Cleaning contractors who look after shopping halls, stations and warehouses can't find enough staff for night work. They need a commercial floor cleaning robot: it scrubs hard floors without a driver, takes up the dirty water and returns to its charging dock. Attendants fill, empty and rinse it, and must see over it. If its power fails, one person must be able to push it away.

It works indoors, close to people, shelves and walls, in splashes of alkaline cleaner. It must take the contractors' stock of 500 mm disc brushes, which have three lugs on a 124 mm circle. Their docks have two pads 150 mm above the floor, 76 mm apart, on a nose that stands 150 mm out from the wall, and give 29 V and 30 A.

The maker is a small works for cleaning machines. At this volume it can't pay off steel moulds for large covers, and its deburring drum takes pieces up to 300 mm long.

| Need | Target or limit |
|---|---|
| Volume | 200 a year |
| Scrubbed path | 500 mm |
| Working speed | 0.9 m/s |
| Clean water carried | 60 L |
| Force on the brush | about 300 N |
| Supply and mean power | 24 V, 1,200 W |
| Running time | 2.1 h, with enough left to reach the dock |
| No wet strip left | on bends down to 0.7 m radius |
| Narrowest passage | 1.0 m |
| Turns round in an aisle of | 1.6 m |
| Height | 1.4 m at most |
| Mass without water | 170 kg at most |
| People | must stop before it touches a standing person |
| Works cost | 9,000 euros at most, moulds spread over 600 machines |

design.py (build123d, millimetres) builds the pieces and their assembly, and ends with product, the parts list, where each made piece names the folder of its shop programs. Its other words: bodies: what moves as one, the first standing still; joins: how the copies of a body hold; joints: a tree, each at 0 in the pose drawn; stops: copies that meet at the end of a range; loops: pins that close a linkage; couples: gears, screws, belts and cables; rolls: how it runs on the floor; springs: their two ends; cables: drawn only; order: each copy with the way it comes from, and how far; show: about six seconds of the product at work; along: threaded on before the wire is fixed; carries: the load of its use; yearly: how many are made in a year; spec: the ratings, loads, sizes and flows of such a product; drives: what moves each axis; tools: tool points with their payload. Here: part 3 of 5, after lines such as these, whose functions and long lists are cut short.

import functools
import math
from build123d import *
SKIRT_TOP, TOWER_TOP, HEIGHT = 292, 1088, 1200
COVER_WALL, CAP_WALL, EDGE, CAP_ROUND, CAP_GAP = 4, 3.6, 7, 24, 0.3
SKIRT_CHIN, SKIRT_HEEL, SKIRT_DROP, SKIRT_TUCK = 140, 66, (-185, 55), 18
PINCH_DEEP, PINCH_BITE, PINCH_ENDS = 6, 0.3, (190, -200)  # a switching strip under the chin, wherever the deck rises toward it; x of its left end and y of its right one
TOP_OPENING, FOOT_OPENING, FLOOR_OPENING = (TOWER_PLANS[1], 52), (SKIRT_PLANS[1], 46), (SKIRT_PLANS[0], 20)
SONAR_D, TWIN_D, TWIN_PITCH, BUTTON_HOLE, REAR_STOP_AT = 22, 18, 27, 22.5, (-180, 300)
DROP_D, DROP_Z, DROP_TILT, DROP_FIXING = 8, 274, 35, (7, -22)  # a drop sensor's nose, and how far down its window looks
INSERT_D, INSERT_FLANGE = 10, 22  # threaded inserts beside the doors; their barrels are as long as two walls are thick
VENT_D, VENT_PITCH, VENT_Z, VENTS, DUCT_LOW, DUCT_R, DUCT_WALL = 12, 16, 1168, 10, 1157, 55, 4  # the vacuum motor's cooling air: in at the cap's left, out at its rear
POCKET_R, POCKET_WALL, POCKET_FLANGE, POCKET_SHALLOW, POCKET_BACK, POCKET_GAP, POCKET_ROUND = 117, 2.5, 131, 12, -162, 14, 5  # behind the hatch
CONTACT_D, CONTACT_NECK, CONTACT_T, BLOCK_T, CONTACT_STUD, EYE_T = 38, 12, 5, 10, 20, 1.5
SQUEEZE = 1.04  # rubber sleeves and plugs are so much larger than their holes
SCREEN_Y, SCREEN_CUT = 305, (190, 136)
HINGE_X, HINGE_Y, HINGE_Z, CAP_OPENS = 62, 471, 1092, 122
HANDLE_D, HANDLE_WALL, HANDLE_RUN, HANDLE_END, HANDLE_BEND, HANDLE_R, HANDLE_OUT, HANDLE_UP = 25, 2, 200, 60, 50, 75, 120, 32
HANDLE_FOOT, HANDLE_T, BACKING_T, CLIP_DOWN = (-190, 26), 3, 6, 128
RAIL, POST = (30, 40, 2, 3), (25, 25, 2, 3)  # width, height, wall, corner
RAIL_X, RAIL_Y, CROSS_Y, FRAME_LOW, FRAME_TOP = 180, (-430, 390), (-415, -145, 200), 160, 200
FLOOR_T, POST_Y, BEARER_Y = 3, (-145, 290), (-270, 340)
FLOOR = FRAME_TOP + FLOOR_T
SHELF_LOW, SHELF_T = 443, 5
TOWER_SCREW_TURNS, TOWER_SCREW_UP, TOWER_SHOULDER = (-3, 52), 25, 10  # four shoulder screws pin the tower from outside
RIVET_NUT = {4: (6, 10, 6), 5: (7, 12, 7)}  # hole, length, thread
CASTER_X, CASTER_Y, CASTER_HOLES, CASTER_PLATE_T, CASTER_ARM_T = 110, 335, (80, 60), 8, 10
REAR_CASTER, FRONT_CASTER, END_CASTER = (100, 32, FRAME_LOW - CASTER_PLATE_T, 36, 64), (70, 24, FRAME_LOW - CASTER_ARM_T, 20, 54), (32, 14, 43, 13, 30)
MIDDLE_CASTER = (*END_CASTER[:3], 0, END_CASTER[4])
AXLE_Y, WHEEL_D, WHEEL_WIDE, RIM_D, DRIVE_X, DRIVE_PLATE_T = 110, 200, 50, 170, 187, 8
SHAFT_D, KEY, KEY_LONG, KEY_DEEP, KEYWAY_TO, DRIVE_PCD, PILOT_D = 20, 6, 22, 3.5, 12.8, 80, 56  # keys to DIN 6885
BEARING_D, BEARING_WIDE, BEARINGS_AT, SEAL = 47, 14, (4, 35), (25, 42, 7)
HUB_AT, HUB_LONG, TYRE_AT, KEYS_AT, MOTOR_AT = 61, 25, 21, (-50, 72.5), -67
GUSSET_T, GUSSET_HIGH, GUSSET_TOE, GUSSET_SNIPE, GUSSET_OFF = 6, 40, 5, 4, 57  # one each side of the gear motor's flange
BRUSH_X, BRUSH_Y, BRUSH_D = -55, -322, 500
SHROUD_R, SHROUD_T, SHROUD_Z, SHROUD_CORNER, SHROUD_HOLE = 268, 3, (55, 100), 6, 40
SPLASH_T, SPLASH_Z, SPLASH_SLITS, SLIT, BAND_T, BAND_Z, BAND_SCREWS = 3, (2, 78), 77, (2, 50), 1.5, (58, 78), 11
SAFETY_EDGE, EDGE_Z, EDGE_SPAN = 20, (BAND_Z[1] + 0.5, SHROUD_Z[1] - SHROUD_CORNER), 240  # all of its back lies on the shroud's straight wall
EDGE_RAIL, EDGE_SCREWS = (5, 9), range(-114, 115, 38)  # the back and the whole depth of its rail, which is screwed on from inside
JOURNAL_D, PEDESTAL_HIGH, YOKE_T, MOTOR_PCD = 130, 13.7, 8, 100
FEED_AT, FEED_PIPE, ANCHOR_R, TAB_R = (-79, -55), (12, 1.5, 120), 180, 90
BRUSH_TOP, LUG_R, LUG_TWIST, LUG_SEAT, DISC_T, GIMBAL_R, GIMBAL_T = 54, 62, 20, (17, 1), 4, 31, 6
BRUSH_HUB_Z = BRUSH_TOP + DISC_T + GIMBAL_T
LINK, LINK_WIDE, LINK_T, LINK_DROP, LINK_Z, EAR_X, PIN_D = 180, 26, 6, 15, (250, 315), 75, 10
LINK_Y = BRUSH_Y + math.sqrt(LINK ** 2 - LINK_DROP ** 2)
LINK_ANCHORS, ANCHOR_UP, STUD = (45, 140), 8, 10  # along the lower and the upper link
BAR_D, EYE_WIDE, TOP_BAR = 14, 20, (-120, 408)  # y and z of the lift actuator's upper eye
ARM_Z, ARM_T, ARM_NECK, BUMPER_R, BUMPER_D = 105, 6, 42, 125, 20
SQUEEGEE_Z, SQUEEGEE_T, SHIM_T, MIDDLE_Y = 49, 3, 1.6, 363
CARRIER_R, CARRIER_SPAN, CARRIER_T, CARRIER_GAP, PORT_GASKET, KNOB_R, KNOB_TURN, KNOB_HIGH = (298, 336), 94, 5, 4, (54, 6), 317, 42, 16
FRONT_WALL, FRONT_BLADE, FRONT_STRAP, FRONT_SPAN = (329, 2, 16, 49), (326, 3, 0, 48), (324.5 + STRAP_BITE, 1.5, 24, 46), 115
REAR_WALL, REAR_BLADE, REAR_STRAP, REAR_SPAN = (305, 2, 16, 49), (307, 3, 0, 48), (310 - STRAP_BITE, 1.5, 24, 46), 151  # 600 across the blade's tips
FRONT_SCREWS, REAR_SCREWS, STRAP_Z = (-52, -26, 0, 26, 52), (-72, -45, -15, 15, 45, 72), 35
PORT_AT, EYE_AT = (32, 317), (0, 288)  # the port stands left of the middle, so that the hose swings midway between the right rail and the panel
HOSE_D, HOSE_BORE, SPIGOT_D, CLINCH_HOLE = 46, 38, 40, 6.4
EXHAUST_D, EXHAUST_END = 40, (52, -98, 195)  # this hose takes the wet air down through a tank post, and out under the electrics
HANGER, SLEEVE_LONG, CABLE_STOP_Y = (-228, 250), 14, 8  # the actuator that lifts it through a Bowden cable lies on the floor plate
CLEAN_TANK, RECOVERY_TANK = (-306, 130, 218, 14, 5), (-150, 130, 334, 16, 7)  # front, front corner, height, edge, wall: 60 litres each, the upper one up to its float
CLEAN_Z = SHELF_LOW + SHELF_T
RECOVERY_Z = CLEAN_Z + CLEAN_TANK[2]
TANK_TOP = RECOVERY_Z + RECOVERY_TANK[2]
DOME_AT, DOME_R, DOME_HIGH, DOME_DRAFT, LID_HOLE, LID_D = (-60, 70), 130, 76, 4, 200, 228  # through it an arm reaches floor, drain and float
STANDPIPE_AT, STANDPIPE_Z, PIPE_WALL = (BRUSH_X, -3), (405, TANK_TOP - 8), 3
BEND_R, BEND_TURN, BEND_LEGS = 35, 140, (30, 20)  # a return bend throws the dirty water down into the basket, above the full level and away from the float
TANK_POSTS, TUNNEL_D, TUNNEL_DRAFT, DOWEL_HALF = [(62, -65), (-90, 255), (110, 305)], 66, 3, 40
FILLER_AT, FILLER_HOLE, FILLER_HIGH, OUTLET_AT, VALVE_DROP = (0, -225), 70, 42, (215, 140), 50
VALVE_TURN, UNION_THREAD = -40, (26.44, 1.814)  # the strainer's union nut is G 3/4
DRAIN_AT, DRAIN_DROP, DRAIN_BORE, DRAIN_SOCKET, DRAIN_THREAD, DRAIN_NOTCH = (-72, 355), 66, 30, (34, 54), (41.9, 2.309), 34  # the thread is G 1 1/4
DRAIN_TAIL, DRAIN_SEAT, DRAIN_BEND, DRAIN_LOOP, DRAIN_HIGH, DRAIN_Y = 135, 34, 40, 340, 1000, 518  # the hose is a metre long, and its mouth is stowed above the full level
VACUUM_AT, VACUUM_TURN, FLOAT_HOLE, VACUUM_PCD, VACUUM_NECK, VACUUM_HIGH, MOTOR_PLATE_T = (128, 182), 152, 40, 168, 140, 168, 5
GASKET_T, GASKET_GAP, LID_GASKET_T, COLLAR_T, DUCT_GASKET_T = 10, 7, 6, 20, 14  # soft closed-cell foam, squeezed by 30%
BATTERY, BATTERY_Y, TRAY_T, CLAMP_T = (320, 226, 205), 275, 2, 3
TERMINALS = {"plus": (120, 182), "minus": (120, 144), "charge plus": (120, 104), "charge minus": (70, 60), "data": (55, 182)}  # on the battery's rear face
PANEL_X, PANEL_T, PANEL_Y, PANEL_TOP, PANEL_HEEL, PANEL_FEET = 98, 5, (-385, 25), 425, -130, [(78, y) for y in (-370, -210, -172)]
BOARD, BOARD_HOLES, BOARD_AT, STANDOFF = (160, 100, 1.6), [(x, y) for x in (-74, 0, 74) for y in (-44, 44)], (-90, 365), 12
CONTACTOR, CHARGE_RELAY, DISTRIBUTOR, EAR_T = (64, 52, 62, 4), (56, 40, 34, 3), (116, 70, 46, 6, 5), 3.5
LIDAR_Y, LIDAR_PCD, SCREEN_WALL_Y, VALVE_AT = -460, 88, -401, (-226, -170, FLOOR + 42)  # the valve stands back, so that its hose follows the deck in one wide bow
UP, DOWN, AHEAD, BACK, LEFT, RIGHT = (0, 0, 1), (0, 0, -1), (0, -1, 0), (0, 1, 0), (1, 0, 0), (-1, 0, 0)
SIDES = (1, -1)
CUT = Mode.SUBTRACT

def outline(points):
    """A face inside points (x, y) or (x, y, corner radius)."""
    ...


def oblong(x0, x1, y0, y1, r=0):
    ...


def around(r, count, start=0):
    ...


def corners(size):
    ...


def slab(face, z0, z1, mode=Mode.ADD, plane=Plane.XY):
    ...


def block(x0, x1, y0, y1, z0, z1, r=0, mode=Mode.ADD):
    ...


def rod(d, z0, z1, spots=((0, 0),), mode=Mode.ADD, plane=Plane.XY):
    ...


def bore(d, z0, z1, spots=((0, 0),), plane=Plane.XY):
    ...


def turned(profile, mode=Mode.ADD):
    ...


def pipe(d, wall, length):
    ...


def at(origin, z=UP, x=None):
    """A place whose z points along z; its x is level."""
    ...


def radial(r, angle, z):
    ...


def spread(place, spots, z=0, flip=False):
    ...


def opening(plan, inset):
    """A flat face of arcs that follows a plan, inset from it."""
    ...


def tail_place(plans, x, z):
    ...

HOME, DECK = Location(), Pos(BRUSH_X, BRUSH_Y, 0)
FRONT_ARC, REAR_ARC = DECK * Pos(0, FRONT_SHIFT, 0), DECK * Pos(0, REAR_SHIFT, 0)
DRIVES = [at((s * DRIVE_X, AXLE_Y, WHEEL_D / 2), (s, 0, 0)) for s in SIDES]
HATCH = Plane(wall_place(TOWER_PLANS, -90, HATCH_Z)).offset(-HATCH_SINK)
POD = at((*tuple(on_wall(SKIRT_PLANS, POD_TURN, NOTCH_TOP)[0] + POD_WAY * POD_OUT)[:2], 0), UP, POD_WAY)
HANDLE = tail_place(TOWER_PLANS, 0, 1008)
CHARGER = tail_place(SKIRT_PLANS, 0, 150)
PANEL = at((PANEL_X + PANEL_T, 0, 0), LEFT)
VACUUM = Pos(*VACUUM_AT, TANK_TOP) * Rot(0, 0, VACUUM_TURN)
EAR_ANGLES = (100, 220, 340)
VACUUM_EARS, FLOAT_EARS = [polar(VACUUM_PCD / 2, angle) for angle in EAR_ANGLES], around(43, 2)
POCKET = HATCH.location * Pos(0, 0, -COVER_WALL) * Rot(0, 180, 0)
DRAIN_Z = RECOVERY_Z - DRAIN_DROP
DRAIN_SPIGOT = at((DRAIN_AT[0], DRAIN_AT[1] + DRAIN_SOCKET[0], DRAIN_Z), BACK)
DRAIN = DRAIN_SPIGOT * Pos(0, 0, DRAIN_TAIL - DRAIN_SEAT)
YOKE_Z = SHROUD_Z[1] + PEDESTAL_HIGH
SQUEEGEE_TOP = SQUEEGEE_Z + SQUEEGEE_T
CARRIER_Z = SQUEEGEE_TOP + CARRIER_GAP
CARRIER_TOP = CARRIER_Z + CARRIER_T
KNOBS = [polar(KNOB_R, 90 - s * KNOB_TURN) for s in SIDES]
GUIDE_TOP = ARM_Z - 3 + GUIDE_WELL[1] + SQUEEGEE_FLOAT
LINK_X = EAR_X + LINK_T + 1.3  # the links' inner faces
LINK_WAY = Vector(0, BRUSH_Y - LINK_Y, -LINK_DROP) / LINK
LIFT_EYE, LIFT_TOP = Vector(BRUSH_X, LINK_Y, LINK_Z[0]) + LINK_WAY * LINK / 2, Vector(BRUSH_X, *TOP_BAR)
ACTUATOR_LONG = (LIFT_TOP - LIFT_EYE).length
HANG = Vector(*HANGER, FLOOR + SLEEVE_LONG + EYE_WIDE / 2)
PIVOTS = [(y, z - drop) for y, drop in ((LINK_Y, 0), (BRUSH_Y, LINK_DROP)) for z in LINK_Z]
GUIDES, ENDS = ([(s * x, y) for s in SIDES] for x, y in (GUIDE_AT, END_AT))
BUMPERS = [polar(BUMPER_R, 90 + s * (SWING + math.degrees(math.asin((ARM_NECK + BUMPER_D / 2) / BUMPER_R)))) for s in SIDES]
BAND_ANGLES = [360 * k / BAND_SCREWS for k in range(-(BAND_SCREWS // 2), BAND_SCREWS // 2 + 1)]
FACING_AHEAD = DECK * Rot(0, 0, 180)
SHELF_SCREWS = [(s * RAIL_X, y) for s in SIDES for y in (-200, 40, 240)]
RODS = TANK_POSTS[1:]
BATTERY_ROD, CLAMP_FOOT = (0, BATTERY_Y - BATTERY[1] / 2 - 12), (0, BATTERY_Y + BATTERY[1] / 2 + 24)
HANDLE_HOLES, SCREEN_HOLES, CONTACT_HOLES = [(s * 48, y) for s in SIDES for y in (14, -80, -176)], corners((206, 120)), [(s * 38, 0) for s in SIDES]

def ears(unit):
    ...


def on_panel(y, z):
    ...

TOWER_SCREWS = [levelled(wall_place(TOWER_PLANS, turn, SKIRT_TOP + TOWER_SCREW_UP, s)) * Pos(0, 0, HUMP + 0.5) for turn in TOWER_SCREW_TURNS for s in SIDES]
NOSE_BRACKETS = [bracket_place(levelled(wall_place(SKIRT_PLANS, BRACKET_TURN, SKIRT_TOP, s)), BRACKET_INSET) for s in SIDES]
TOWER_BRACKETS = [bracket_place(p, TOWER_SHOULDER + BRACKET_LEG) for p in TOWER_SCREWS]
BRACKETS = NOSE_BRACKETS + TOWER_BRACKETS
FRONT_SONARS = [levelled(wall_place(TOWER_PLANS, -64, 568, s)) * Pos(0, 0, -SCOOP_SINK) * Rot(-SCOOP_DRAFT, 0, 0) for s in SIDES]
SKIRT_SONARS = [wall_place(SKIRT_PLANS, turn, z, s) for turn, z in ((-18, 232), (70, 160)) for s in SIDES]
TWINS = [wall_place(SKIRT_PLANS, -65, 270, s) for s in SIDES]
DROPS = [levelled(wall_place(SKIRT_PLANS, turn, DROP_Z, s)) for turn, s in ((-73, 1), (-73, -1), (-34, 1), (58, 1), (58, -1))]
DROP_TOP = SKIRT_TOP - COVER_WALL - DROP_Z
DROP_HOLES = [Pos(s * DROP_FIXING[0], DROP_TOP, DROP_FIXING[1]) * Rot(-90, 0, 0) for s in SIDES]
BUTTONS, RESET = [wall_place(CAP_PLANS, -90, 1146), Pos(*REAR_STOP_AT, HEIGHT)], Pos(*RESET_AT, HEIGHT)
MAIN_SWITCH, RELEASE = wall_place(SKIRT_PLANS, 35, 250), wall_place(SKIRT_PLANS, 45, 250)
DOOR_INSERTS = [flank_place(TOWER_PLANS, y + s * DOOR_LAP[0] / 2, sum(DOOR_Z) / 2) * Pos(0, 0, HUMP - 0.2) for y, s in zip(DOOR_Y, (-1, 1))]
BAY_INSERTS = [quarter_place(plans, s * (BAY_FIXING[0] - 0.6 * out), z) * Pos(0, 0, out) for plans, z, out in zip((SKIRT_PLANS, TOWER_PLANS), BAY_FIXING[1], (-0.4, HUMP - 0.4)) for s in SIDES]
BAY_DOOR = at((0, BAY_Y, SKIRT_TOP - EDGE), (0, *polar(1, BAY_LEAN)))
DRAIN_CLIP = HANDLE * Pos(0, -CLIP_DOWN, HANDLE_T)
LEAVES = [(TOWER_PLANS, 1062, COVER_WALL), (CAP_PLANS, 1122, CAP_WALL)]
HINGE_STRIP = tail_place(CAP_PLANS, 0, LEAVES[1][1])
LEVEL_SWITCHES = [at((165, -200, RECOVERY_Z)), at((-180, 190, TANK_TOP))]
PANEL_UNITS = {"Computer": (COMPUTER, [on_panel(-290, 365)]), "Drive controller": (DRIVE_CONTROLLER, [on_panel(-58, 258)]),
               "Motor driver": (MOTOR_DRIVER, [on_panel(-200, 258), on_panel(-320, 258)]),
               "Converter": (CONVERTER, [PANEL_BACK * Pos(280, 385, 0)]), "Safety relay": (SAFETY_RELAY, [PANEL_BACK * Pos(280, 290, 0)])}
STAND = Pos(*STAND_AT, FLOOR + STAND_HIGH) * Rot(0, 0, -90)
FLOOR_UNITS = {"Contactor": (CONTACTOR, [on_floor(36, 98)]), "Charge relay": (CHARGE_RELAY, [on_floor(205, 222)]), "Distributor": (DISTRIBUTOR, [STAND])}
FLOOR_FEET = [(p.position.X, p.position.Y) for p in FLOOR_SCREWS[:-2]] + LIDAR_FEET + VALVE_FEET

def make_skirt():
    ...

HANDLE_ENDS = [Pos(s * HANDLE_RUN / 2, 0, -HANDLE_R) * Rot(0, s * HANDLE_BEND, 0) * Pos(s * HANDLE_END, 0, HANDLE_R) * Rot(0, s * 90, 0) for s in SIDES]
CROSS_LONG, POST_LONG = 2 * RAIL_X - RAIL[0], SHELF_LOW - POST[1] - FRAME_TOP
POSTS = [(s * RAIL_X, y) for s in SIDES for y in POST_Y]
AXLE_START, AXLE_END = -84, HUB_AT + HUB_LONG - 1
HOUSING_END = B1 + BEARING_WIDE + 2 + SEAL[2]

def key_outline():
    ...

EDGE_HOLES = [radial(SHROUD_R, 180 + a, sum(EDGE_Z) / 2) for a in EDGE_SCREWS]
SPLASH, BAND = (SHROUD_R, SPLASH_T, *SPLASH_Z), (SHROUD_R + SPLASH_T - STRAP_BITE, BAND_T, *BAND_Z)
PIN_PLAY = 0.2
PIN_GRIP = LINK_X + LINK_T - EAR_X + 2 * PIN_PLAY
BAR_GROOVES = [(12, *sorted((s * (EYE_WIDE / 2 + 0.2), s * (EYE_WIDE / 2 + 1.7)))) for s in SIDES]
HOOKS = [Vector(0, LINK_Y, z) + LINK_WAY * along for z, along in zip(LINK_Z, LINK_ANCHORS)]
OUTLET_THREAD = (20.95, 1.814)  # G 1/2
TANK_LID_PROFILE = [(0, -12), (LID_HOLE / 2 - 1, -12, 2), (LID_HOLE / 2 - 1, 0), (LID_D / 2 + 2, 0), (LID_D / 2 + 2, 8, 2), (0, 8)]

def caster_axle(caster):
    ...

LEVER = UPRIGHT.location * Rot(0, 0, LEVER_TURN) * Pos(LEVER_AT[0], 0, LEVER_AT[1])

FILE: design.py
def make_brush_back():
    with BuildPart() as part:
        turned([(42, 36), (243, 36), (243, 46), (150, BRUSH_TOP), (110, BRUSH_TOP), (108, 45), (84, 45), (82, BRUSH_TOP), (42, BRUSH_TOP)])
        bore(14, 36, 46, around(96, 6))  # the water runs from the well to the floor
        rod(10, BRUSH_TOP, BRUSH_TOP + DISC_T + 0.4, around(LUG_R, 3))
        rod(16, BRUSH_TOP + DISC_T + 0.4, BRUSH_TOP + 8, around(LUG_R, 3))
    return part.part


def make_bristles():
    with BuildPart() as part:
        turned([(118, 36), (122, 0), (BRUSH_D / 2, 0), (238, 36)])
        with PolarLocations(185, 36):
            Box(150, 5, 60, mode=CUT)
    return part.part


def edge_section(rubber):
    """The rail's channel, or the rubber whose foot lies in it."""
    (z0, z1), (back, lip), tip = EDGE_Z, (SHROUD_R + deep for deep in EDGE_RAIL), SHROUD_R + SAFETY_EDGE
    foot = [(lip, z1 - 3.5), (lip - 1.5, z1 - 3.5), (lip - 1.5, z1 - 1.5), (back, z1 - 1.5), (back, z0 + 1.5), (lip - 1.5, z0 + 1.5), (lip - 1.5, z0 + 3.5), (lip, z0 + 3.5)]
    body = [(tip, z0, 5), (tip, z1, 10)] if rubber else [(SHROUD_R, z0), (SHROUD_R, z1)]
    return Rot(0, 0, -90 - EDGE_SPAN / 2) * (Plane.XZ * outline([*foot, (lip, z0), *body, (lip, z1)]))


def make_safety_edge():
    with BuildPart() as part:
        revolve(edge_section(True), Axis.Z, EDGE_SPAN)
    return part.part


def make_edge_rail():
    with BuildPart() as part:
        revolve(edge_section(False), Axis.Z, EDGE_SPAN)
        for place in EDGE_HOLES:
            bore(4, -1, EDGE_RAIL[0] + 0.1, plane=Plane(place))
    return part.part


def make_pinch_strip():  # clips over the skirt's lip. A finger or toe on the rising deck presses it, and the lift stops within 2 mm
    plan, lip = FLOOR_OPENING
    with BuildPart() as part:
        slab(opening(plan, lip - 11), SKIRT_CHIN - PINCH_DEEP, SKIRT_CHIN + 1)
        slab(opening(plan, lip - 6), SKIRT_CHIN, SKIRT_CHIN + COVER_WALL + 3)
        slab(opening(plan, lip + 3), 0, SKIRT_TOP, CUT)
        block(-400, PINCH_ENDS[0], -600, PINCH_ENDS[1], 0, SKIRT_TOP, mode=Mode.INTERSECT)
        with BuildPart(mode=CUT):  # its jaws stand closer than the lip is thick
            add(Pos(0, 0, PINCH_BITE) * make_skirt())
            block(-400, 400, -600, 0, SKIRT_CHIN + COVER_WALL - 2 * PINCH_BITE, SKIRT_TOP + 1, mode=CUT)
    return part.part


def make_actuator():
    """Its eye lies along x at the origin; the rod runs out toward -z."""
    with BuildPart() as part:
        rod(28, -EYE_WIDE / 2, EYE_WIDE / 2, plane=Plane.YZ)
        block(-EYE_WIDE / 2, EYE_WIDE / 2, -13, 13, -20, 0)
        block(-19, 19, -19, 58, -56, -18, 10)
        rod(34, -135, -56)
        rod(36, -128, -56, [(0, 39)])
        bore(20.2, -135, -60)
        bore(BAR_D + 0.2, -EYE_WIDE, EYE_WIDE, plane=Plane.YZ)
    return part.part


def make_actuator_rod():
    """The slot in its eye lets the deck float."""
    with BuildPart() as part:
        rod(20, -ACTUATOR_LONG + 20, -92)
        with BuildSketch(Plane.YZ.offset(-EYE_WIDE / 2)):
            with Locations((0, 6 - ACTUATOR_LONG)):
                SlotCenterToCenter(12, 26, rotation=90)
        extrude(amount=EYE_WIDE)
        with BuildSketch(Plane.YZ.offset(-EYE_WIDE)):
            with Locations((0, 6 - ACTUATOR_LONG)):
                SlotCenterToCenter(12, BAR_D + 0.2, rotation=90)
        extrude(amount=2 * EYE_WIDE, mode=CUT)
    return part.part


HORN = at((-48, 0, 42), BACK)


def make_vacuum_motor():
    with BuildPart() as part:
        turned([(0, 0), (72.5, 0), (72.5, 76, 6), (46, 76), (46, VACUUM_NECK), (32, VACUUM_NECK), (32, VACUUM_HIGH, 4), (0, VACUUM_HIGH)])
        with PolarLocations(19, 10):  # the cooling air goes in at the top, and out below the shoulder
            with Locations((0, 0, VACUUM_HIGH)):
                Box(16, 5, 8, mode=CUT)
        with PolarLocations(46, 16):
            with Locations((0, 0, 96)):
                Box(8, 6, 24, mode=CUT)
        for angle in EAR_ANGLES:
            slab(Rot(0, 0, angle) * oblong(70, 93, -9, 9, 3), 0, 4)
        bore(5.5, 0, 4, VACUUM_EARS)
        rod(38, 0, 105, plane=Plane(HORN))
        bore(32, 26, 105, plane=Plane(HORN))
        bore(10, 0, 26, around(10.5, 6), Plane(HORN))  # finger guards in the horn and the inlet
        bore(10, 0, 6, [(0, 0), *around(13, 6)])
        turned([(0, 6), (68, 6), (68, 62), (5.1, 62), (5.1, 140), (0, 140)], CUT)
    return part.part


def make_vacuum_fan():
    with BuildPart() as part:
        rod(10, 14, 139)
        for z in (14, 38):
            rod(126, z + 12, z + 14)
            for angle in range(0, 360, 45):
                slab(Rot(0, 0, angle) * outline([(22, 0), (60, 16), (60, 18), (22, 2)]), z, z + 12)
    return part.part


def make_muffler():
    with BuildPart() as part:
        turned([(18.3, 0), (23, 0), (23, 20), (30, 28), (30, 66, 4), (17, 66), (17, 84, 1), (14.5, 84), (14.5, 20), (18.3, 20)])  # a rubber cuff, and a tail for a 32 mm hose
    return part.part


def make_float_cage():  # the 60-mesh screen over its windows is not drawn
    with BuildPart() as part:
        turned([(20, 0), (50, 0), (50, -4), (32, -4), (32, -114), (0, -114), (0, -111), (29, -111), (29, -20), (20, -16)])
        with PolarLocations(30, 6, 30):
            with Locations((0, 0, -66)):
                Box(12, 18, 76, mode=CUT)
        bore(4.5, -4, 0, FLOAT_EARS)
    return part.part


def make_float_ball():
    with BuildPart() as part:
        Sphere(26)
    return part.part


def make_return_bend():
    """Its socket slips over the standpipe, whose end is the origin."""
    (socket_long, leg), outer = BEND_LEGS, SPIGOT_D + 6
    with BuildPart() as part:
        with BuildSketch():
            Circle(outer / 2)
            Circle(SPIGOT_D / 2 - PIPE_WALL, mode=CUT)
        revolve(axis=Axis((BEND_R, 0, 0), BACK), revolution_arc=180)
        add([Pos(0, 0, -socket_long) * pipe(outer, 3.1, socket_long), Pos(2 * BEND_R, 0, -leg) * pipe(outer, PIPE_WALL + 3, leg)])
    return part.part


def make_basket():  # the mesh over its windows is not drawn
    with BuildPart() as part:
        turned([(22.9, 0), (26, 0), (26, -14), (38, -18), (35, -105), (0, -105), (0, -103), (33, -103), (36, -20), (22.9, -16)])
        with PolarLocations(35, 8):
            with Locations((0, 0, -60)):
                Box(14, 18, 70, mode=CUT)
    return part.part


def make_filler_neck():
    with BuildPart() as part:
        turned([(FILLER_HOLE / 2, 0), (48, 0), (48, 4), (40, 4), (40, FILLER_HIGH), (FILLER_HOLE / 2, FILLER_HIGH)])
    return part.part


def make_filler_cap():
    with BuildPart() as part:
        turned([(40, -16), (45, -16), (45, 5, 2), (1, 5), (1, 0), (40, 0)])  # vented
    return part.part


def make_level_switch(stem):
    """The float rides at the stem's end."""
    with BuildPart() as part:
        turned([(0, 16), (9, 16), (9, 4), (17, 4), (17, 0), (12.5 * SQUEEZE, 0), (12.5 * SQUEEZE, -7.5), (13.8, -7.5), (12, -11), (4, -11),
                (4, 28 - stem), (11, 28 - stem), (11, 4 - stem), (4, 4 - stem), (4, -stem), (0, -stem)])
    return part.part


def make_solenoid_valve():
    """The water runs toward -z, through two 12 mm hose tails."""
    with BuildPart() as part:
        block(-16, 16, -18, 18, -24, 24, 4)
        rod(13, -50, 50)
        block(-15, 15, 18, 58, -17, 17, 5)
        block(-10, 10, -39, -18, -18, 18)
        block(-29, 29, -42, -39, -18, 18)
        bore(4.5, 38, 43, [(-23, 0), (23, 0)], Plane.XZ)
        bore(9, -50, 50)
    return part.part


def make_filter():
    """The water runs along z; the bowl hangs below. The union nut draws its collar against the valve, so it goes on and off without turning."""
    with BuildPart() as part:
        rod(23, 0, 3)
        rod(17, 3, 12)
        rod(30, 12, 54)
        rod(13, 54, 80)
        rod(36, 0, 62, [(0, 33)], plane=Plane.XZ)
        bore(9, 0, 80)
    return part.part


def make_union_nut():
    with BuildPart() as part:
        turned([(UNION_THREAD[0] / 2, -9, 0.5), (17, -9, 1), (17, 6, 1), (8.7, 6), (8.7, 3), (UNION_THREAD[0] / 2, 3)])
        bore(5, -9, 6, around(18.5, 8))
    return part.part


VALVE_OUT = at((0, -30, -VALVE_DROP), AHEAD)


def make_hand_valve():
    """An angle valve under the tank's outlet, which is the origin; its lever lies below."""
    with BuildPart() as part:
        rod(30, -VALVE_DROP - 15, -16)
        rod(UNION_THREAD[0], -30, 0, plane=Plane(VALVE_OUT))
        rod(10, -VALVE_DROP - 24, -VALVE_DROP - 15)
        block(-7, 7, -8, 42, -VALVE_DROP - 28, -VALVE_DROP - 24, 4)
        bore(OUTLET_THREAD[0], -30, -16)
        bore(9, -VALVE_DROP - 5, -30)
        bore(9, -30, 0, plane=Plane(VALVE_OUT))
    return part.part


def make_cuff():
    with BuildPart() as part:
        turned([(HOSE_BORE / 2, 0), (24, 0, 1), (24, 42, 1), (HOSE_BORE / 2, 42)])
    return part.part


def make_drain_elbow():
    """Its flange lies under the tank's floor; its socket, with a sealing ring, points backward."""
    socket = Plane(at((0, 0, -DRAIN_DROP), BACK))
    with BuildPart() as part:
        rod(56, -4, 0)
        rod(42, -DRAIN_DROP - 21, 0)
        rod(40, 0, DRAIN_SOCKET[0], plane=socket)
        rod(52, DRAIN_SOCKET[0] - 6, DRAIN_SOCKET[1], plane=socket)
        bore(DRAIN_BORE + 1, -DRAIN_DROP - DRAIN_BORE / 2 - 1, 0)
        bore(DRAIN_BORE, 0, DRAIN_SOCKET[1], plane=socket)
        bore(DRAIN_THREAD[0], *DRAIN_SOCKET, plane=socket)
    return part.part


DRAIN_MOUTH = at((0, DRAIN_Y, DRAIN_HIGH))


def make_drain_hose():
    """It leaves its spigot along z, hangs in a loop, and rises to its clip."""
    out = DRAIN.position.Y + DRAIN_SEAT + DRAIN_BEND
    run = [DRAIN.position, (DRAIN_AT[0], out, DRAIN_Z), (DRAIN_AT[0], out, DRAIN_LOOP), (0, DRAIN_Y, DRAIN_LOOP), DRAIN_MOUTH.position]
    with BuildPart() as part:
        with BuildLine() as path:
            FilletPolyline(*[(DRAIN.inverse() * Pos(p)).position for p in run], radius=DRAIN_BEND)
        with BuildSketch():
            Circle(HOSE_D / 2)
            Circle(HOSE_BORE / 2, mode=CUT)
        sweep(path=path.wire())
    return part.part


def make_hose_clamp():
    with BuildPart() as part:
        rod(HOSE_D + 1, 0, 12)
        rod(10, -11, 11, [(HOSE_D / 2 + 4.5, 6)], plane=Plane.YZ)
        slab(Pos(HOSE_D / 2 + 4.5, 6) * hexagon(7), 11, 16, plane=Plane.YZ)
        bore(HOSE_D - 0.6, 0, 12)
    return part.part


def make_plug(d, head):
    with BuildPart() as part:
        turned([(0, -16), (d / 2, -16, 1), (d / 2, 0), (head / 2, 0), (head / 2, 5, 2), (0, 5)])
    return part.part


def make_hose_clip():
    centre = DRAIN_CLIP.inverse() * at((0, DRAIN_Y, DRAIN_CLIP.position.Z), BACK)
    with BuildPart() as part:
        block(-14, 14, -9, 9, 0, centre.position.Z - 22)
        across = Plane(centre * Rot(90, 0, 0))
        rod(HOSE_D + 6, -9, 9, plane=across)
        bore(HOSE_D, -12, 12, plane=across)
        block(-21, 21, -12, 12, centre.position.Z, 100, mode=CUT)
        bore(5.5, 0, 4)
        bore(11, 4, centre.position.Z)
    return part.part


def terminal_place(name):
    x, z = TERMINALS[name]
    return at((x, BATTERY[1] / 2, z), BACK, LEFT)


FUSED, FUSE_SEAT = ("plus", "charge plus"), 3


def make_battery():
    x, y, z = BATTERY[0] / 2, BATTERY[1] / 2, BATTERY[2]
    with BuildPart() as part:
        block(-x, x, -y, y, 0, z, 8)
        for name in TERMINALS:  # M8 studs; a fuse sits on each plus, and a boot on each minus
            plane = Plane(terminal_place(name))
            rod(20, 0, FUSE_SEAT if name in FUSED else 20, plane=plane)
            rod(8, 0, FUSE_SEAT + 12, plane=plane)
    return part.part


def make_terminal_fuse():
    """Its own insulated nut holds it, and the lead's eye, on the battery's stud."""
    with BuildPart() as part:
        block(-13, 13, -11, 11, 0, 20, 3)
        slab(hexagon(14), 20, 28)
        bore(8, 0, 16)
    return part.part


def make_unit(size, fins=0, buttons=0):
    """A boxed electrical unit with two ears, and rows of keyed sockets on its lid."""
    long, wide, high, *_ = size
    with BuildPart() as part:
        block(-long / 2, long / 2, -wide / 2, wide / 2, 0, high, 3)
        block(-long / 2 - 13, long / 2 + 13, -10, 10, 0, EAR_T, 3)
        bore(4.5, 0, EAR_T, ears(size))
        for k in range(fins):
            block(-long / 2, long / 2, wide / 2 - 8 - 7 * k, wide / 2 - 4 - 7 * k, high - 7, high, mode=CUT)
        for x, y in sockets(size):
            block(x - 6, x + 6, y - 6, y + 6, high - 4, high, mode=CUT)
        for k in range(buttons):
            rod(9, high, high + 5, [(10 + 14 * k - long / 2, wide / 2 - 12)])
    return part.part


def sockets(size):
    long, wide, _, *rows = size
    return [((long - 4) / count * (k - (count - 1) / 2), 11 - wide / 2 + 17 * row) for row, count in enumerate(rows) for k in range(count)]


def make_lidar():
    with BuildPart() as part:
        turned([(0, 0), (50, 0), (50, 4), (37, 4), (37, 20), (33, 21), (31, 44), (35, 45), (35, 56, 3), (0, 56)])
        bore(4.5, 0, 4, around(LIDAR_PCD / 2, 3, 30))
    return part.part


def make_sonar():
    with BuildPart() as part:
        turned([(0, -26), (SQUEEZE * SONAR_D / 2, -26, 1), (SQUEEZE * SONAR_D / 2, -12), (12.2, -9), (SQUEEZE * SONAR_D / 2, -9), (SQUEEZE * SONAR_D / 2, 0), (13.5, 0), (13.5, 2.5, 1), (8.5, 2.5), (8, 1.5), (0, 1.5)])
    return part.part


def make_twin_sonar():
    spots = [(s * TWIN_PITCH / 2, 0) for s in SIDES]
    with BuildPart() as part:
        block(-26, 26, -11, 11, -20, -6, 3)
        rod(SQUEEZE * TWIN_D, -6, 2, spots)
        rod(TWIN_D + 2, 0.6, 2, spots)  # the sleeves' lips
        bore(TWIN_D - 4, 1, 2, spots)
    return part.part


DROP_WINDOW = Pos(0, 0, 3) * Rot(DROP_TILT, 0, 0)

def make_drop_sensor():
    """Two screws hold it under the skirt's top, so it can't turn; y points up. Its nose stands in the wall's hole, and the window in it looks down."""
    with BuildPart() as part:
        block(-12, 12, -8, DROP_TOP, -34, -8, 2)
        rod(DROP_D, -8, 7)
        bore(2 * DROP_D, 0, 8, plane=Plane(DROP_WINDOW))
        bore(DROP_D - 2, -0.4, 0, plane=Plane(DROP_WINDOW))
        for hole in DROP_HOLES:
            bore(3, -8, 0, plane=Plane(hole))
    return part.part


def make_stop_button():
    """For a 22.5 mm panel hole."""
    with BuildPart() as part:
        with BuildSketch(Plane.XZ):
            add(outline([(0, -44), (9.5, -44), (9.5, -18), (11, -18), (11, 0), (20, 0), (20, 8), (9, 8), (9, 12), (30, 12, 1), (30, 24, 8), (0, 28)]))
        revolve(axis=Axis.Z)
    return part.part


def make_reset_button():
    """For a 22.5 mm panel hole."""
    with BuildPart() as part:
        turned([(0, -34), (9.5, -34), (9.5, -18), (11, -18), (11, 0), (15, 0), (15, 8, 1), (11.5, 8), (11.5, 13, 1.5), (0, 13)])
    return part.part


def make_main_switch():
    with BuildPart() as part:
        block(-24, 24, -24, 24, -40, -COVER_WALL - 1, 8)
        rod(28, -COVER_WALL - 1, -COVER_WALL - 0.2)
        rod(22, -COVER_WALL - 1, 12)
        block(-4, 4, -9, 9, 12, 36, 2)
    return part.part


def make_screen():
    x, y = SCREEN_CUT[0] / 2, SCREEN_CUT[1] / 2
    with BuildPart() as part:
        block(-x - 15, x + 15, -y - 8, y + 8, 0, 4, 8)
        block(-x + 0.5, x - 0.5, -y + 0.5, y - 0.5, -30, 0, 5)
        block(-77, 77, -44, 44, 3, 4, mode=CUT)
        bore(4.5, 0, 4, SCREEN_HOLES)
    return part.part


def hinge_leaf(k):
    """0 is the leaf on the tower, 1 the one on the cap; the knuckle lies along x at the origin."""
    plans, z, _ = LEAVES[k]
    wall = Plane(Pos(0, -HINGE_Y, -HINGE_Z) * tail_place(plans, 0, z))
    root = wall.from_local_coords((0, (14, -14)[k], 1.5))
    with BuildPart() as part:
        slab(oblong(-22, 22, -16, 16, 4), 0, 3, plane=wall)
        bore(5.5, 0, 3, [(-12, 0), (12, 0)], wall)
        for x0, x1 in [[(-22, -10), (10, 22)], [(-9.8, 9.8)]][k]:
            rod(12, x0, x1, plane=Plane.YZ)
            slab(outline([(root.Y - 1, root.Z), (root.Y + 1.4, root.Z + (-4, 4)[k]), (3, 0), (-5, (2, -2)[k])]), x0, x1, plane=Plane.YZ)
        if k:
            bore(5.1, -10, 10, plane=Plane.YZ)
        else:
            rod(5, -10, 10, plane=Plane.YZ)
    return part.part


def make_knob():
    with BuildPart() as part:
        rod(6, -12, 0)
        rod(18, 0, 8)
        rod(32, 8, 18)
        bore(10, 8, 18, around(18, 6))
    return part.part


def make_knob_nut():
    with BuildPart() as part:
        rod(18, 0, 6)
        rod(32, 6, KNOB_HIGH)
        bore(10, 6, KNOB_HIGH, around(18, 6))
        bore(8, 0, KNOB_HIGH)
    return part.part


def make_eye_bolt():
    with BuildPart() as part:
        rod(6, -6, 0)
        rod(12, 0, 4)
        rod(14, -2.5, 2.5, [(0, 10)], plane=Plane.YZ)
        bore(6, -3, 3, [(0, 10)], Plane.YZ)
    return part.part


def make_cable_eye():
    with BuildPart() as part:
        rod(16, 0, EYE_T)
        block(-3.5, 3.5, -14, 0, 0, EYE_T)
        rod(7, 13, 24, [(0, 3.5)], plane=Plane.XZ)
        bore(8.4, 0, EYE_T)
    return part.part


def make_cable_adjuster():
    with BuildPart() as part:
        rod(6, -6, 0)
        slab(hexagon(10), 0, 4)
        rod(9, 4, 20)
        bore(2.6, -6, 20)
        bore(5.2, 10, 20)
    return part.part


def make_stud(profile, long=STUD, d=6):
    with BuildPart() as part:
        turned([(0, -long), (d / 2, -long, 0.5), (d / 2, 0), *profile, (0, profile[-1][1])])
    return part.part


def make_shoulder_screw(long):
    """ISO 7379, 8 x long with an M6 thread; the shoulder's end is the origin."""
    with BuildPart() as part:
        add(make_stud([(3.99, 0), (3.99, long), (6.5, long), (6.5, long + 5.5, 0.5)], 11))
        slab(hexagon(4), long + 2, long + 5.5, CUT)
    return part.part


def make_grommet():
    """Keeps the exhaust hose off the shelf's edge; its upper lip lies in the flare of the tank's post."""
    inner, seat = EXHAUST_D / 2 + 2, TUNNEL_D / 2 + 0.7
    with BuildPart() as part:
        turned([(inner, -2, 1), (seat, -2), (seat + 1.5, 0), (seat, 0), (seat, SHELF_T), (seat + 2.5, SHELF_T), (seat + 2.5, SHELF_T + 1.5), (inner, SHELF_T + 1.5, 1)])
    return part.part


def make_motor_spacer():
    with BuildPart() as part:
        slab(hexagon(14), 0, GASKET_GAP)
        bore(5, 0, GASKET_GAP)
    return part.part


def make_rivet_nut(d):
    across, long, threaded = RIVET_NUT[d]
    with BuildPart() as part:
        turned([(d / 2, -long), (across / 2 + 0.04, -long, 0.4), (across / 2 + 0.04, 0), (d / 2 + 0.3, 0), (d / 2 + 0.3, threaded - long), (d / 2, threaded - long)])
    return part.part


def make_cover_insert():
    """Its flange lies inside the cover; the screw draws the barrel's end against metal, so the plastic can't creep loose."""
    with BuildPart() as part:
        turned([(3, -2 * COVER_WALL, 0.4), (INSERT_D / 2 + 0.04, -2 * COVER_WALL, 0.5), (INSERT_D / 2 + 0.04, 0), (INSERT_FLANGE / 2, 0), (INSERT_FLANGE / 2, 2), (3, 2)])
    return part.part


def make_ring(profile):
    with BuildPart() as part:
        turned(profile)
    return part.part


def make_key():
    with BuildPart() as part:
        slab(key_outline(), SHAFT_D / 2 - KEY_DEEP, SHAFT_D / 2 - KEY_DEEP + KEY, plane=Plane.YZ)
    return part.part


# ================================================================ fasteners
CAP_HEAD = {3: (5.5, 2.5), 4: (7, 3), 5: (8.5, 4), 6: (10, 5), 8: (13, 6)}  # across, key
BUTTON_HEAD = {4: (7.6, 2.2, 2.5), 5: (9.5, 2.75, 3), 6: (10.5, 3.3, 4), 8: (14, 4.4, 5)}  # across, high, key
NUT = {4: (7, 3.2), 5: (8, 4.7), 6: (10, 5.2), 8: (13, 6.8), 12: (18, 10.8), 22: (27, 6)}  # across flats, high
LOCK_RING = {5: 1.5, 6: 1.8, 8: 2.4, 12: 3.6}
E_CLIP = {8: (16, 1), 12: (23, 1.3)}


def hexagon(across):
    return outline(around(across / math.sqrt(3), 6))


@functools.cache
def make_fastener(standard, size):
    d, long = ([float(v) for v in size.lstrip("M").split("x")] + [0])[:2]
    shank = [(0, -long), (d / 2, -long, 0.1 * d), (d / 2, 0)]
    with BuildPart() as part:
        if standard == "ISO4762":
            turned([*shank, (CAP_HEAD[d][0] / 2, 0), (CAP_HEAD[d][0] / 2, d, 0.08 * d), (0, d)])
            slab(hexagon(CAP_HEAD[d][1]), 0.45 * d, d, CUT)
        elif standard == "ISO7380":
            across, high, key = BUTTON_HEAD[d]
            turned([*shank, (across / 2, 0), (across / 2, 0.15 * high), (0.4 * across, 0.65 * high), (0.22 * across, high), (0, high)])
            slab(hexagon(key), 0.4 * high, high, CUT)
        elif standard == "ISO10642":
            turned([*shank[:2], (d / 2, -0.62 * d), (1.12 * d, 0), (0, 0)])
            slab(hexagon(0.6 * d), -0.4 * d, 0, CUT)
        elif standard == "ISO4017":
            turned([*shank, (0, 0)])
            slab(hexagon(NUT[d][0]), 0, 0.66 * d)
        elif standard == "TAPPING":
            turned([(0, -long), (0.4, -long), (d / 2, 0.8 * d - long), (d / 2, 0), (4, 0), (4, 2), (2.6, 3.5), (0, 3.5)])
        elif standard == "ROD":
            turned([*shank, (0, 0)])
        elif standard == "STANDOFF":
            rod(4.2, 0, long)
            bore(d, 0, long)
        elif standard == "CLINCH":
            turned([(d / 2, -0.9), (CLINCH_HOLE / 2, -0.9), (CLINCH_HOLE / 2, 0), (4.35, 0), (4.35, 2), (d / 2, 2)])
        elif standard == "ISO7089":
            rod(2 * d, 0, 1.6)
            bore(d + 0.4, 0, 1.6)
        elif standard == "DIN6799":
            rod(E_CLIP[d][0], 0, E_CLIP[d][1])
            bore(d, 0, E_CLIP[d][1])
            block(0, 2 * d, -0.425 * d, 0.425 * d, 0, E_CLIP[d][1], mode=CUT)
        else:
            across, high = NUT[d]
            slab(hexagon(across), 0, high)
            if standard == "ISO7040":
                rod(0.92 * across, high, high + LOCK_RING[d])
            bore(d, 0, 2 * high)
    return part.part


# ================================================================ where each copy stands
def shifted(places, z=0, flip=False):
    return [p * Pos(0, 0, z) * Rot(180 * flip, 0, 0) for p in places]


def across(x, spots):
    """Places on both sides of the brush's axis, x away from it and facing outward."""
    return [at((BRUSH_X + s * x, y, z), (s, 0, 0)) for s in SIDES for y, z in spots]


def link_places(z):
    return [at((BRUSH_X + x, LINK_Y, z), LEFT, LINK_WAY) for x in (LINK_X, -LINK_X - LINK_T)]


RAIL_Z = (FRAME_LOW + FRAME_TOP) / 2
REAR_CASTERS, FRONT_CASTERS = spread(HOME, [(s * CASTER_X, CASTER_Y) for s in SIDES], REAR_CASTER[2]), [Pos(POD.position) * Pos(0, 0, FRONT_CASTER[2])]
END_CASTERS, MIDDLE_CASTERS = spread(DECK, ENDS, SQUEEGEE_Z - SHIM_T), spread(DECK, [(0, MIDDLE_Y)], SQUEEGEE_Z - SHIM_T)
ACTUATORS = [at(LIFT_TOP, LIFT_TOP - LIFT_EYE, LEFT), at(HANG, BACK, UP)]
BARS = [at(LIFT_EYE, LEFT), at(LIFT_TOP, LEFT)]
PINS = across(LINK_X + LINK_T + PIN_PLAY, PIVOTS)
SLEEVE, CABLE_STOP = Pos(*HANGER, FLOOR), at((HANG.X, CABLE_STOP_Y, HANG.Z), AHEAD)
VALVES, MOTOR_SEAT, BRUSH_HUB = at(VALVE_AT, BACK), VACUUM * Pos(0, 0, GASKET_GAP), DECK * Pos(0, 0, BRUSH_HUB_Z)
MOTOR_PLATE, TANK_LID, SCREEN = VACUUM * Pos(0, 0, -RECOVERY_TANK[4] - MOTOR_PLATE_T), Pos(*DOME_AT, TANK_TOP + DOME_HIGH + LID_GASKET_T), Pos(0, SCREEN_Y, HEIGHT)
OUTLET, RETURN_BEND = Pos(*OUTLET_AT, CLEAN_Z) * Rot(0, 0, VALVE_TURN), Pos(*STANDPIPE_AT, STANDPIPE_Z[1]) * Rot(0, 0, BEND_TURN)
CONTACT_STUDS = spread(CHARGER, CONTACT_HOLES, -COVER_WALL, True)
GRIP, HINGES = HANDLE * Pos(0, HANDLE_UP, HANDLE_OUT), [Pos(s * HINGE_X, HINGE_Y, HINGE_Z) for s in SIDES]
HOOK_WAY, HOOK_X = (HOOKS[1] - HOOKS[0]).normalized(), LINK_X + LINK_T
BATTERY_SEAT, BATTERY_TOP = Pos(0, BATTERY_Y, FLOOR + TRAY_T), FLOOR + TRAY_T + BATTERY[2]
PLACES = {
    "Rail": [at((s * RAIL_X, RAIL_Y[0], RAIL_Z), BACK) for s in SIDES], "Cross member": [at((-CROSS_LONG / 2, y, RAIL_Z), LEFT) for y in CROSS_Y],
    "Floor plate": [Pos(0, 0, FRAME_TOP)], "Post": spread(HOME, POSTS, FRAME_TOP),
    "Bearer": [at((s * RAIL_X, BEARER_Y[1], SHELF_LOW - POST[1] / 2), AHEAD) for s in SIDES], "Drive plate": DRIVES,
    "Drive gusset": [at((s * DRIVE_X, AXLE_Y + j * GUSSET_OFF, FRAME_LOW), (0, s, 0)) * Pos(0, 0, -GUSSET_T / 2) for s in SIDES for j in SIDES],
    "Caster plate": [Pos(0, CASTER_Y, REAR_CASTER[2])], "Caster arm": [POD * Pos(0, 0, FRONT_CASTER[2])],
    "Link post": [at((BRUSH_X + x, 0, 0), LEFT) for x in (EAR_X, -EAR_X - LINK_T)], "Cable stop": [CABLE_STOP],
    "Skirt bracket": shifted(BRACKETS, -COVER_WALL), "Breaker stand": [STAND], "Lidar screen": [at((0, SCREEN_WALL_Y, FLOOR), AHEAD)], "Battery tray": [Pos(0, BATTERY_Y, FLOOR)],
    **{f"{name} caster {piece}": [p * caster_axle(size) if piece == "wheel" else p for p in places]
       for name, size, places in (("Rear", REAR_CASTER, REAR_CASTERS), ("Front", FRONT_CASTER, FRONT_CASTERS), ("End", END_CASTER, END_CASTERS)) for piece in ("head", "fork", "wheel")},
    "Middle caster fork": MIDDLE_CASTERS, "Middle caster wheel": [p * caster_axle(MIDDLE_CASTER) for p in MIDDLE_CASTERS], "Brake lever": [p * LEVER for p in DRIVES],
    **{name: DRIVES for name in ("Gearmotor", "Gearmotor output", "Wheel brake", "Wheel encoder", "Axle", "Bearing housing", "Seal sleeve", "Wheel hub", "Tyre")},
    **{name: [p * Pos(0, 0, z) for p in DRIVES for z in BEARINGS_AT] for name in ("Bearing inner ring", "Bearing outer ring")},
    "Shaft seal": shifted(DRIVES, HOUSING_END - SEAL[2]), "Key": [p * Pos(0, 0, z) for p in DRIVES for z in KEYS_AT],
    "End washer": [*shifted(DRIVES, HUB_AT + HUB_LONG), *shifted([BRUSH_HUB], 0, True)],
    "Shroud": [DECK], "Feed pipe": [DECK * Pos(*FEED_AT, SHROUD_Z[1] - 12)], "Splash skirt": [FACING_AHEAD], "Band": [FACING_AHEAD], "Safety edge": [DECK], "Edge rail": [DECK],
    "Pedestal": shifted([DECK], SHROUD_Z[1]), "Yoke base": shifted([DECK], YOKE_Z), "Yoke ear": across(EAR_X, [(BRUSH_Y, 0)]),
    "Brush motor": shifted([DECK], YOKE_Z + YOKE_T), "Brush shaft": [BRUSH_HUB], "Brush hub": [BRUSH_HUB], "Gimbal disc": shifted([BRUSH_HUB], -GIMBAL_T),
    "Gimbal screw": spread(BRUSH_HUB, around(GIMBAL_R, 3, 60), 0, True),
    "Drive disc": shifted([DECK], BRUSH_TOP), "Brush back": [DECK], "Bristles": [DECK],
    "Lower link": link_places(LINK_Z[0]), "Upper link": link_places(LINK_Z[1]), "Link bush": across(LINK_X, PIVOTS), "Link pin": PINS,
    "Lift bar": BARS[:1], "Top bar": BARS[1:], "Actuator": ACTUATORS, "Actuator rod": ACTUATORS, "Hanger sleeve": [SLEEVE],
    "Cable adjuster": [*shifted([CABLE_STOP], LINK_T), DECK * Pos(*EYE_AT, ARM_Z + ARM_T)],
    "Swing arm": shifted([DECK], ARM_Z), "Swing bush": [*shifted([DECK], ARM_Z - 2), *shifted([DECK], ARM_Z + ARM_T + 2, True)],
    "Swing stop": spread(DECK, BUMPERS, SHROUD_Z[1]), "Spring anchor": [DECK * Pos(0, -ANCHOR_R, SHROUD_Z[1]), *across(HOOK_X, [(p.Y, p.Z) for p in HOOKS])],
    "Deck spring": [at(HOOKS[0] + HOOK_WAY * 3 + Vector(BRUSH_X + s * (HOOK_X + ANCHOR_UP), 0), HOOK_WAY) for s in SIDES], "Bush nut": spread(DECK, GUIDES, ARM_Z + ARM_T),
    "Centring spring": [DECK * at((0, -TAB_R - 5, ARM_Z + ARM_T / 2), AHEAD)], "Guide bush": spread(DECK, GUIDES, ARM_Z - 3),
    "Squeegee top": shifted([DECK], SQUEEGEE_Z), **{f"Front {piece}": [FRONT_ARC] for piece in ("wall", "blade", "strap")}, **{f"Rear {piece}": [REAR_ARC] for piece in ("wall", "blade", "strap")},
    "Squeegee stud": spread(DECK, KNOBS), "Port gasket": [DECK * Pos(*PORT_AT, SQUEEGEE_TOP)], "Squeegee carrier": shifted([DECK], CARRIER_Z), "Squeegee knob": spread(DECK, KNOBS, CARRIER_TOP),
    "Strap screw": [*shifted([FRONT_ARC * radial(FRONT_STRAP[0], a, STRAP_Z) for a in FRONT_SCREWS], -0.05, True), *(REAR_ARC * radial(sum(REAR_STRAP[:2]), a, STRAP_Z) for a in REAR_SCREWS)],
    "Hose port": [DECK * Pos(*PORT_AT, CARRIER_TOP)], "Guide post": spread(DECK, GUIDES), "Load spring": spread(DECK, GUIDES, CARRIER_TOP),
    "Thumb screw": spread(DECK, GUIDES, GUIDE_TOP), "Star knob": shifted([TANK_LID], TANK_LID_PROFILE[-1][1]), "Eye bolt": [DECK * Pos(*EYE_AT, CARRIER_TOP)],
    "Roller": spread(DECK, ENDS, SQUEEGEE_TOP + 0.3), "Roller pin": spread(DECK, ENDS, SQUEEGEE_TOP),
    "Hose cuff": [DECK * Pos(*PORT_AT, CARRIER_TOP + 4), Pos(*STANDPIPE_AT, STANDPIPE_Z[0] - 10)],
    "Battery": [BATTERY_SEAT], "Battery clamp": [Pos(0, BATTERY_Y, BATTERY_TOP)], "Panel": [PANEL],
    **{fuse: shifted([BATTERY_SEAT * terminal_place(name)], FUSE_SEAT) for fuse, name in zip(("Main fuse", "Charge fuse"), FUSED)},
    **{name: places for name, (size, places) in {**PANEL_UNITS, **FLOOR_UNITS}.items()},
    "Controller board": shifted([on_panel(*BOARD_AT)], STANDOFF - PANEL_T), "Lidar": [Pos(0, LIDAR_Y, FLOOR)],
    "Solenoid valve": [VALVES], "Water filter": [OUTLET * VALVE_OUT], "Union nut": [OUTLET * VALVE_OUT], "Hand valve": [OUTLET],
    "Small rivet nut": spread(HOME, FLOOR_FEET, FLOOR) + spread(STAND, ears(DISTRIBUTOR)),
    "Rivet nut": spread(HOME, PANEL_FEET, FLOOR) + spread(HOME, SHELF_SCREWS, SHELF_LOW) + [Pos(*CLAMP_FOOT, FLOOR)],
    "Shelf": [Pos(0, 0, SHELF_LOW)], "Grommet": [Pos(*TANK_POSTS[0], SHELF_LOW)],
    "Tank dowel": spread(HOME, RODS, RECOVERY_Z), "Tank clamp": spread(HOME, RODS, TANK_TOP), "Clean tank": [Pos(0, 0, CLEAN_Z)], "Recovery tank": [Pos(0, 0, RECOVERY_Z)],
    "Outlet spigot": [at((*OUTLET_AT, CLEAN_Z), DOWN)], "Filler neck": [Pos(*FILLER_AT, RECOVERY_Z)], "Filler cap": [Pos(*FILLER_AT, RECOVERY_Z + FILLER_HIGH)],
    "Level sensor": LEVEL_SWITCHES[:1], "Full switch": LEVEL_SWITCHES[1:],
    "Filler collar": [Pos(*FILLER_AT, RECOVERY_Z + POCKET_GAP - COLLAR_T)], "Filler pocket": [POCKET], "Drain elbow": [Pos(*DRAIN_AT, RECOVERY_Z)], "Return bend": [RETURN_BEND],
    "Standpipe": [Pos(*STANDPIPE_AT, STANDPIPE_Z[0])], "Drain spigot": [DRAIN_SPIGOT], "Debris basket": [RETURN_BEND * Pos(2 * BEND_R, 0, -2)],
    "Lid gasket": shifted([TANK_LID], -LID_GASKET_T), "Tank lid": [TANK_LID], "Suction gasket": shifted([MOTOR_SEAT], -GASKET_T), "Motor plate": [MOTOR_PLATE],
    "Motor spacer": spread(VACUUM, VACUUM_EARS), "Vacuum motor": [MOTOR_SEAT], "Vacuum fan": [MOTOR_SEAT], "Muffler": shifted([MOTOR_SEAT * HORN], 88),
    "Float cage": [MOTOR_PLATE], "Float ball": shifted([MOTOR_PLATE], -85), "Air duct": [HOME], "Duct gasket": [Pos(*VACUUM_AT, DUCT_LOW - DUCT_GASKET_T)],
    "Cover insert": shifted(DOOR_INSERTS + BAY_INSERTS, -COVER_WALL, True), "Service door": [HOME], "Battery door": [BAY_DOOR], "Door screw": shifted(DOOR_INSERTS + BAY_INSERTS, COVER_WALL),
    "Skirt sleeve": shifted(BRACKETS, -COVER_WALL), "Skirt washer": NOSE_BRACKETS, "Tower bracket": TOWER_BRACKETS, "Tower screw": shifted(TOWER_SCREWS, -TOWER_SHOULDER), "Pinch strip": [HOME],
    "Skirt": [HOME], "Pod": [POD], "Tower": [HOME], "Cap": [HOME], "Hatch ring": [HATCH.location], "Hatch lid": [HATCH.location],
    "Sonar": shifted(FRONT_SONARS + SKIRT_SONARS, 0.1), "Twin sonar": TWINS, "Drop sensor": DROPS,
    "Contact block": [CHARGER], "Contact": spread(CHARGER, CONTACT_HOLES), "Main switch": [MAIN_SWITCH], "Release body": [RELEASE], "Release knob": [RELEASE],
    "Contact washer": CONTACT_STUDS, "Cable eye": [p * Rot(0, 0, turn) for p, turn in zip(shifted(CONTACT_STUDS, 2 + NUT[8][1]), (0, -90))],
    "Contact nut": [*shifted(CONTACT_STUDS, 2), *shifted(CONTACT_STUDS, 2 + NUT[8][1] + EYE_T)],
    "Handle bracket": [HANDLE], "Backing plate": shifted([HANDLE], -COVER_WALL - BACKING_T), "Hinge strip": shifted([HINGE_STRIP], -CAP_WALL - BACKING_T),
    "Handle": [GRIP], "Handle plug": [GRIP * p for p in HANDLE_ENDS],
    "Hose clip": [DRAIN_CLIP], "Drain hose": [DRAIN], "Hose clamp": shifted([DRAIN], 8), "Drain plug": [DRAIN_MOUTH],
    "Tower leaf": HINGES, "Cap leaf": HINGES, "Stop button": BUTTONS, "Reset button": [RESET], "Screen": [SCREEN],
}
# Screws and plain nuts that have no nylon insert against them carry a locking patch to DIN 267-28, which these names leave out
FASTENERS = {
    "Caster screw": ("ISO4762 M8x12", [p for place in REAR_CASTERS for p in spread(place, corners(CASTER_HOLES), -4, True)]),
    "Caster nut": ("ISO7040 M12", shifted(FRONT_CASTERS, CASTER_ARM_T)),
    "Housing screw": ("ISO4762 M8x30", [p for place in DRIVES for p in spread(place, around(DRIVE_PCD / 2, 4, 45), 18)]),
    "Axle screw": ("ISO4762 M8x20", shifted(DRIVES, AXLE_START - 4, True)),
    "End bolt": ("ISO4017 M8x20", shifted(PLACES["End washer"], 3)),
    "Brush motor screw": ("ISO4762 M8x40", spread(DECK, around(MOTOR_PCD / 2, 4, 45), SHROUD_Z[1] - SHROUD_T, True)),
    "Stud nut": ("ISO7040 M6", spread(DECK, [*BUMPERS, (0, -ANCHOR_R)], SHROUD_Z[1] - SHROUD_T, True)),
    "Caster shim": ("ISO7089 M8", END_CASTERS + MIDDLE_CASTERS),
    "Middle caster nut": ("ISO7040 M8", shifted(MIDDLE_CASTERS, SHIM_T + SQUEEGEE_T)),
    "Band nut": ("ISO7040 M5", shifted([FACING_AHEAD * radial(SHROUD_R - SHROUD_T, a, sum(BAND_Z) / 2) for a in BAND_ANGLES], -0.04, True)),
    "Band screw": ("ISO7380 M5x16", [FACING_AHEAD * radial(BAND[0] + BAND_T, a, sum(BAND_Z) / 2) for a in BAND_ANGLES]),
    "Rail screw": ("ISO7380 M4x8", shifted([DECK * p for p in EDGE_HOLES], -SHROUD_T - 0.03, True)),
    "Strap nut": ("CLINCH M5", [*(FRONT_ARC * radial(sum(FRONT_WALL[:2]), a, STRAP_Z) for a in FRONT_SCREWS), *shifted([REAR_ARC * radial(REAR_WALL[0], a, STRAP_Z) for a in REAR_SCREWS], -0.03, True)]),
    "Pin clip": ("DIN6799 8", [p * Rot(0, 0, -90) for p in shifted(PINS, -PIN_GRIP - 1.05)]),
    "Bar clip": ("DIN6799 12", [p * Pos(0, 0, z0 + 0.1) * Rot(0, 0, -90) for p in BARS for _, z0, _ in BAR_GROOVES]),
    "Bar screw": ("ISO7380 M8x16", [*across(LINK_X + LINK_T, [tuple(LIFT_EYE)[1:]]), *across(EAR_X + LINK_T, [TOP_BAR])]),
    "Hanger screw": ("ISO4762 M8x50", shifted([SLEEVE], -FLOOR_T, True)),
    "Hanger washer": ("ISO7089 M8", shifted([SLEEVE], SLEEVE_LONG + EYE_WIDE)),
    "Hanger nut": ("ISO7040 M8", shifted([SLEEVE], SLEEVE_LONG + EYE_WIDE + 1.6)),
    "Battery rod": ("ROD M6x240", [Pos(*BATTERY_ROD, BATTERY_TOP + 18)]),
    "Battery nut": ("ISO7040 M6", [Pos(*BATTERY_ROD, BATTERY_TOP + CLAMP_T), Pos(*BATTERY_ROD, FLOOR), *spread(HOME, [BATTERY_ROD], FRAME_TOP, True)]),
    "Clamp screw": ("ISO4762 M5x16", [Pos(*CLAMP_FOOT, FLOOR + CLAMP_T)]),
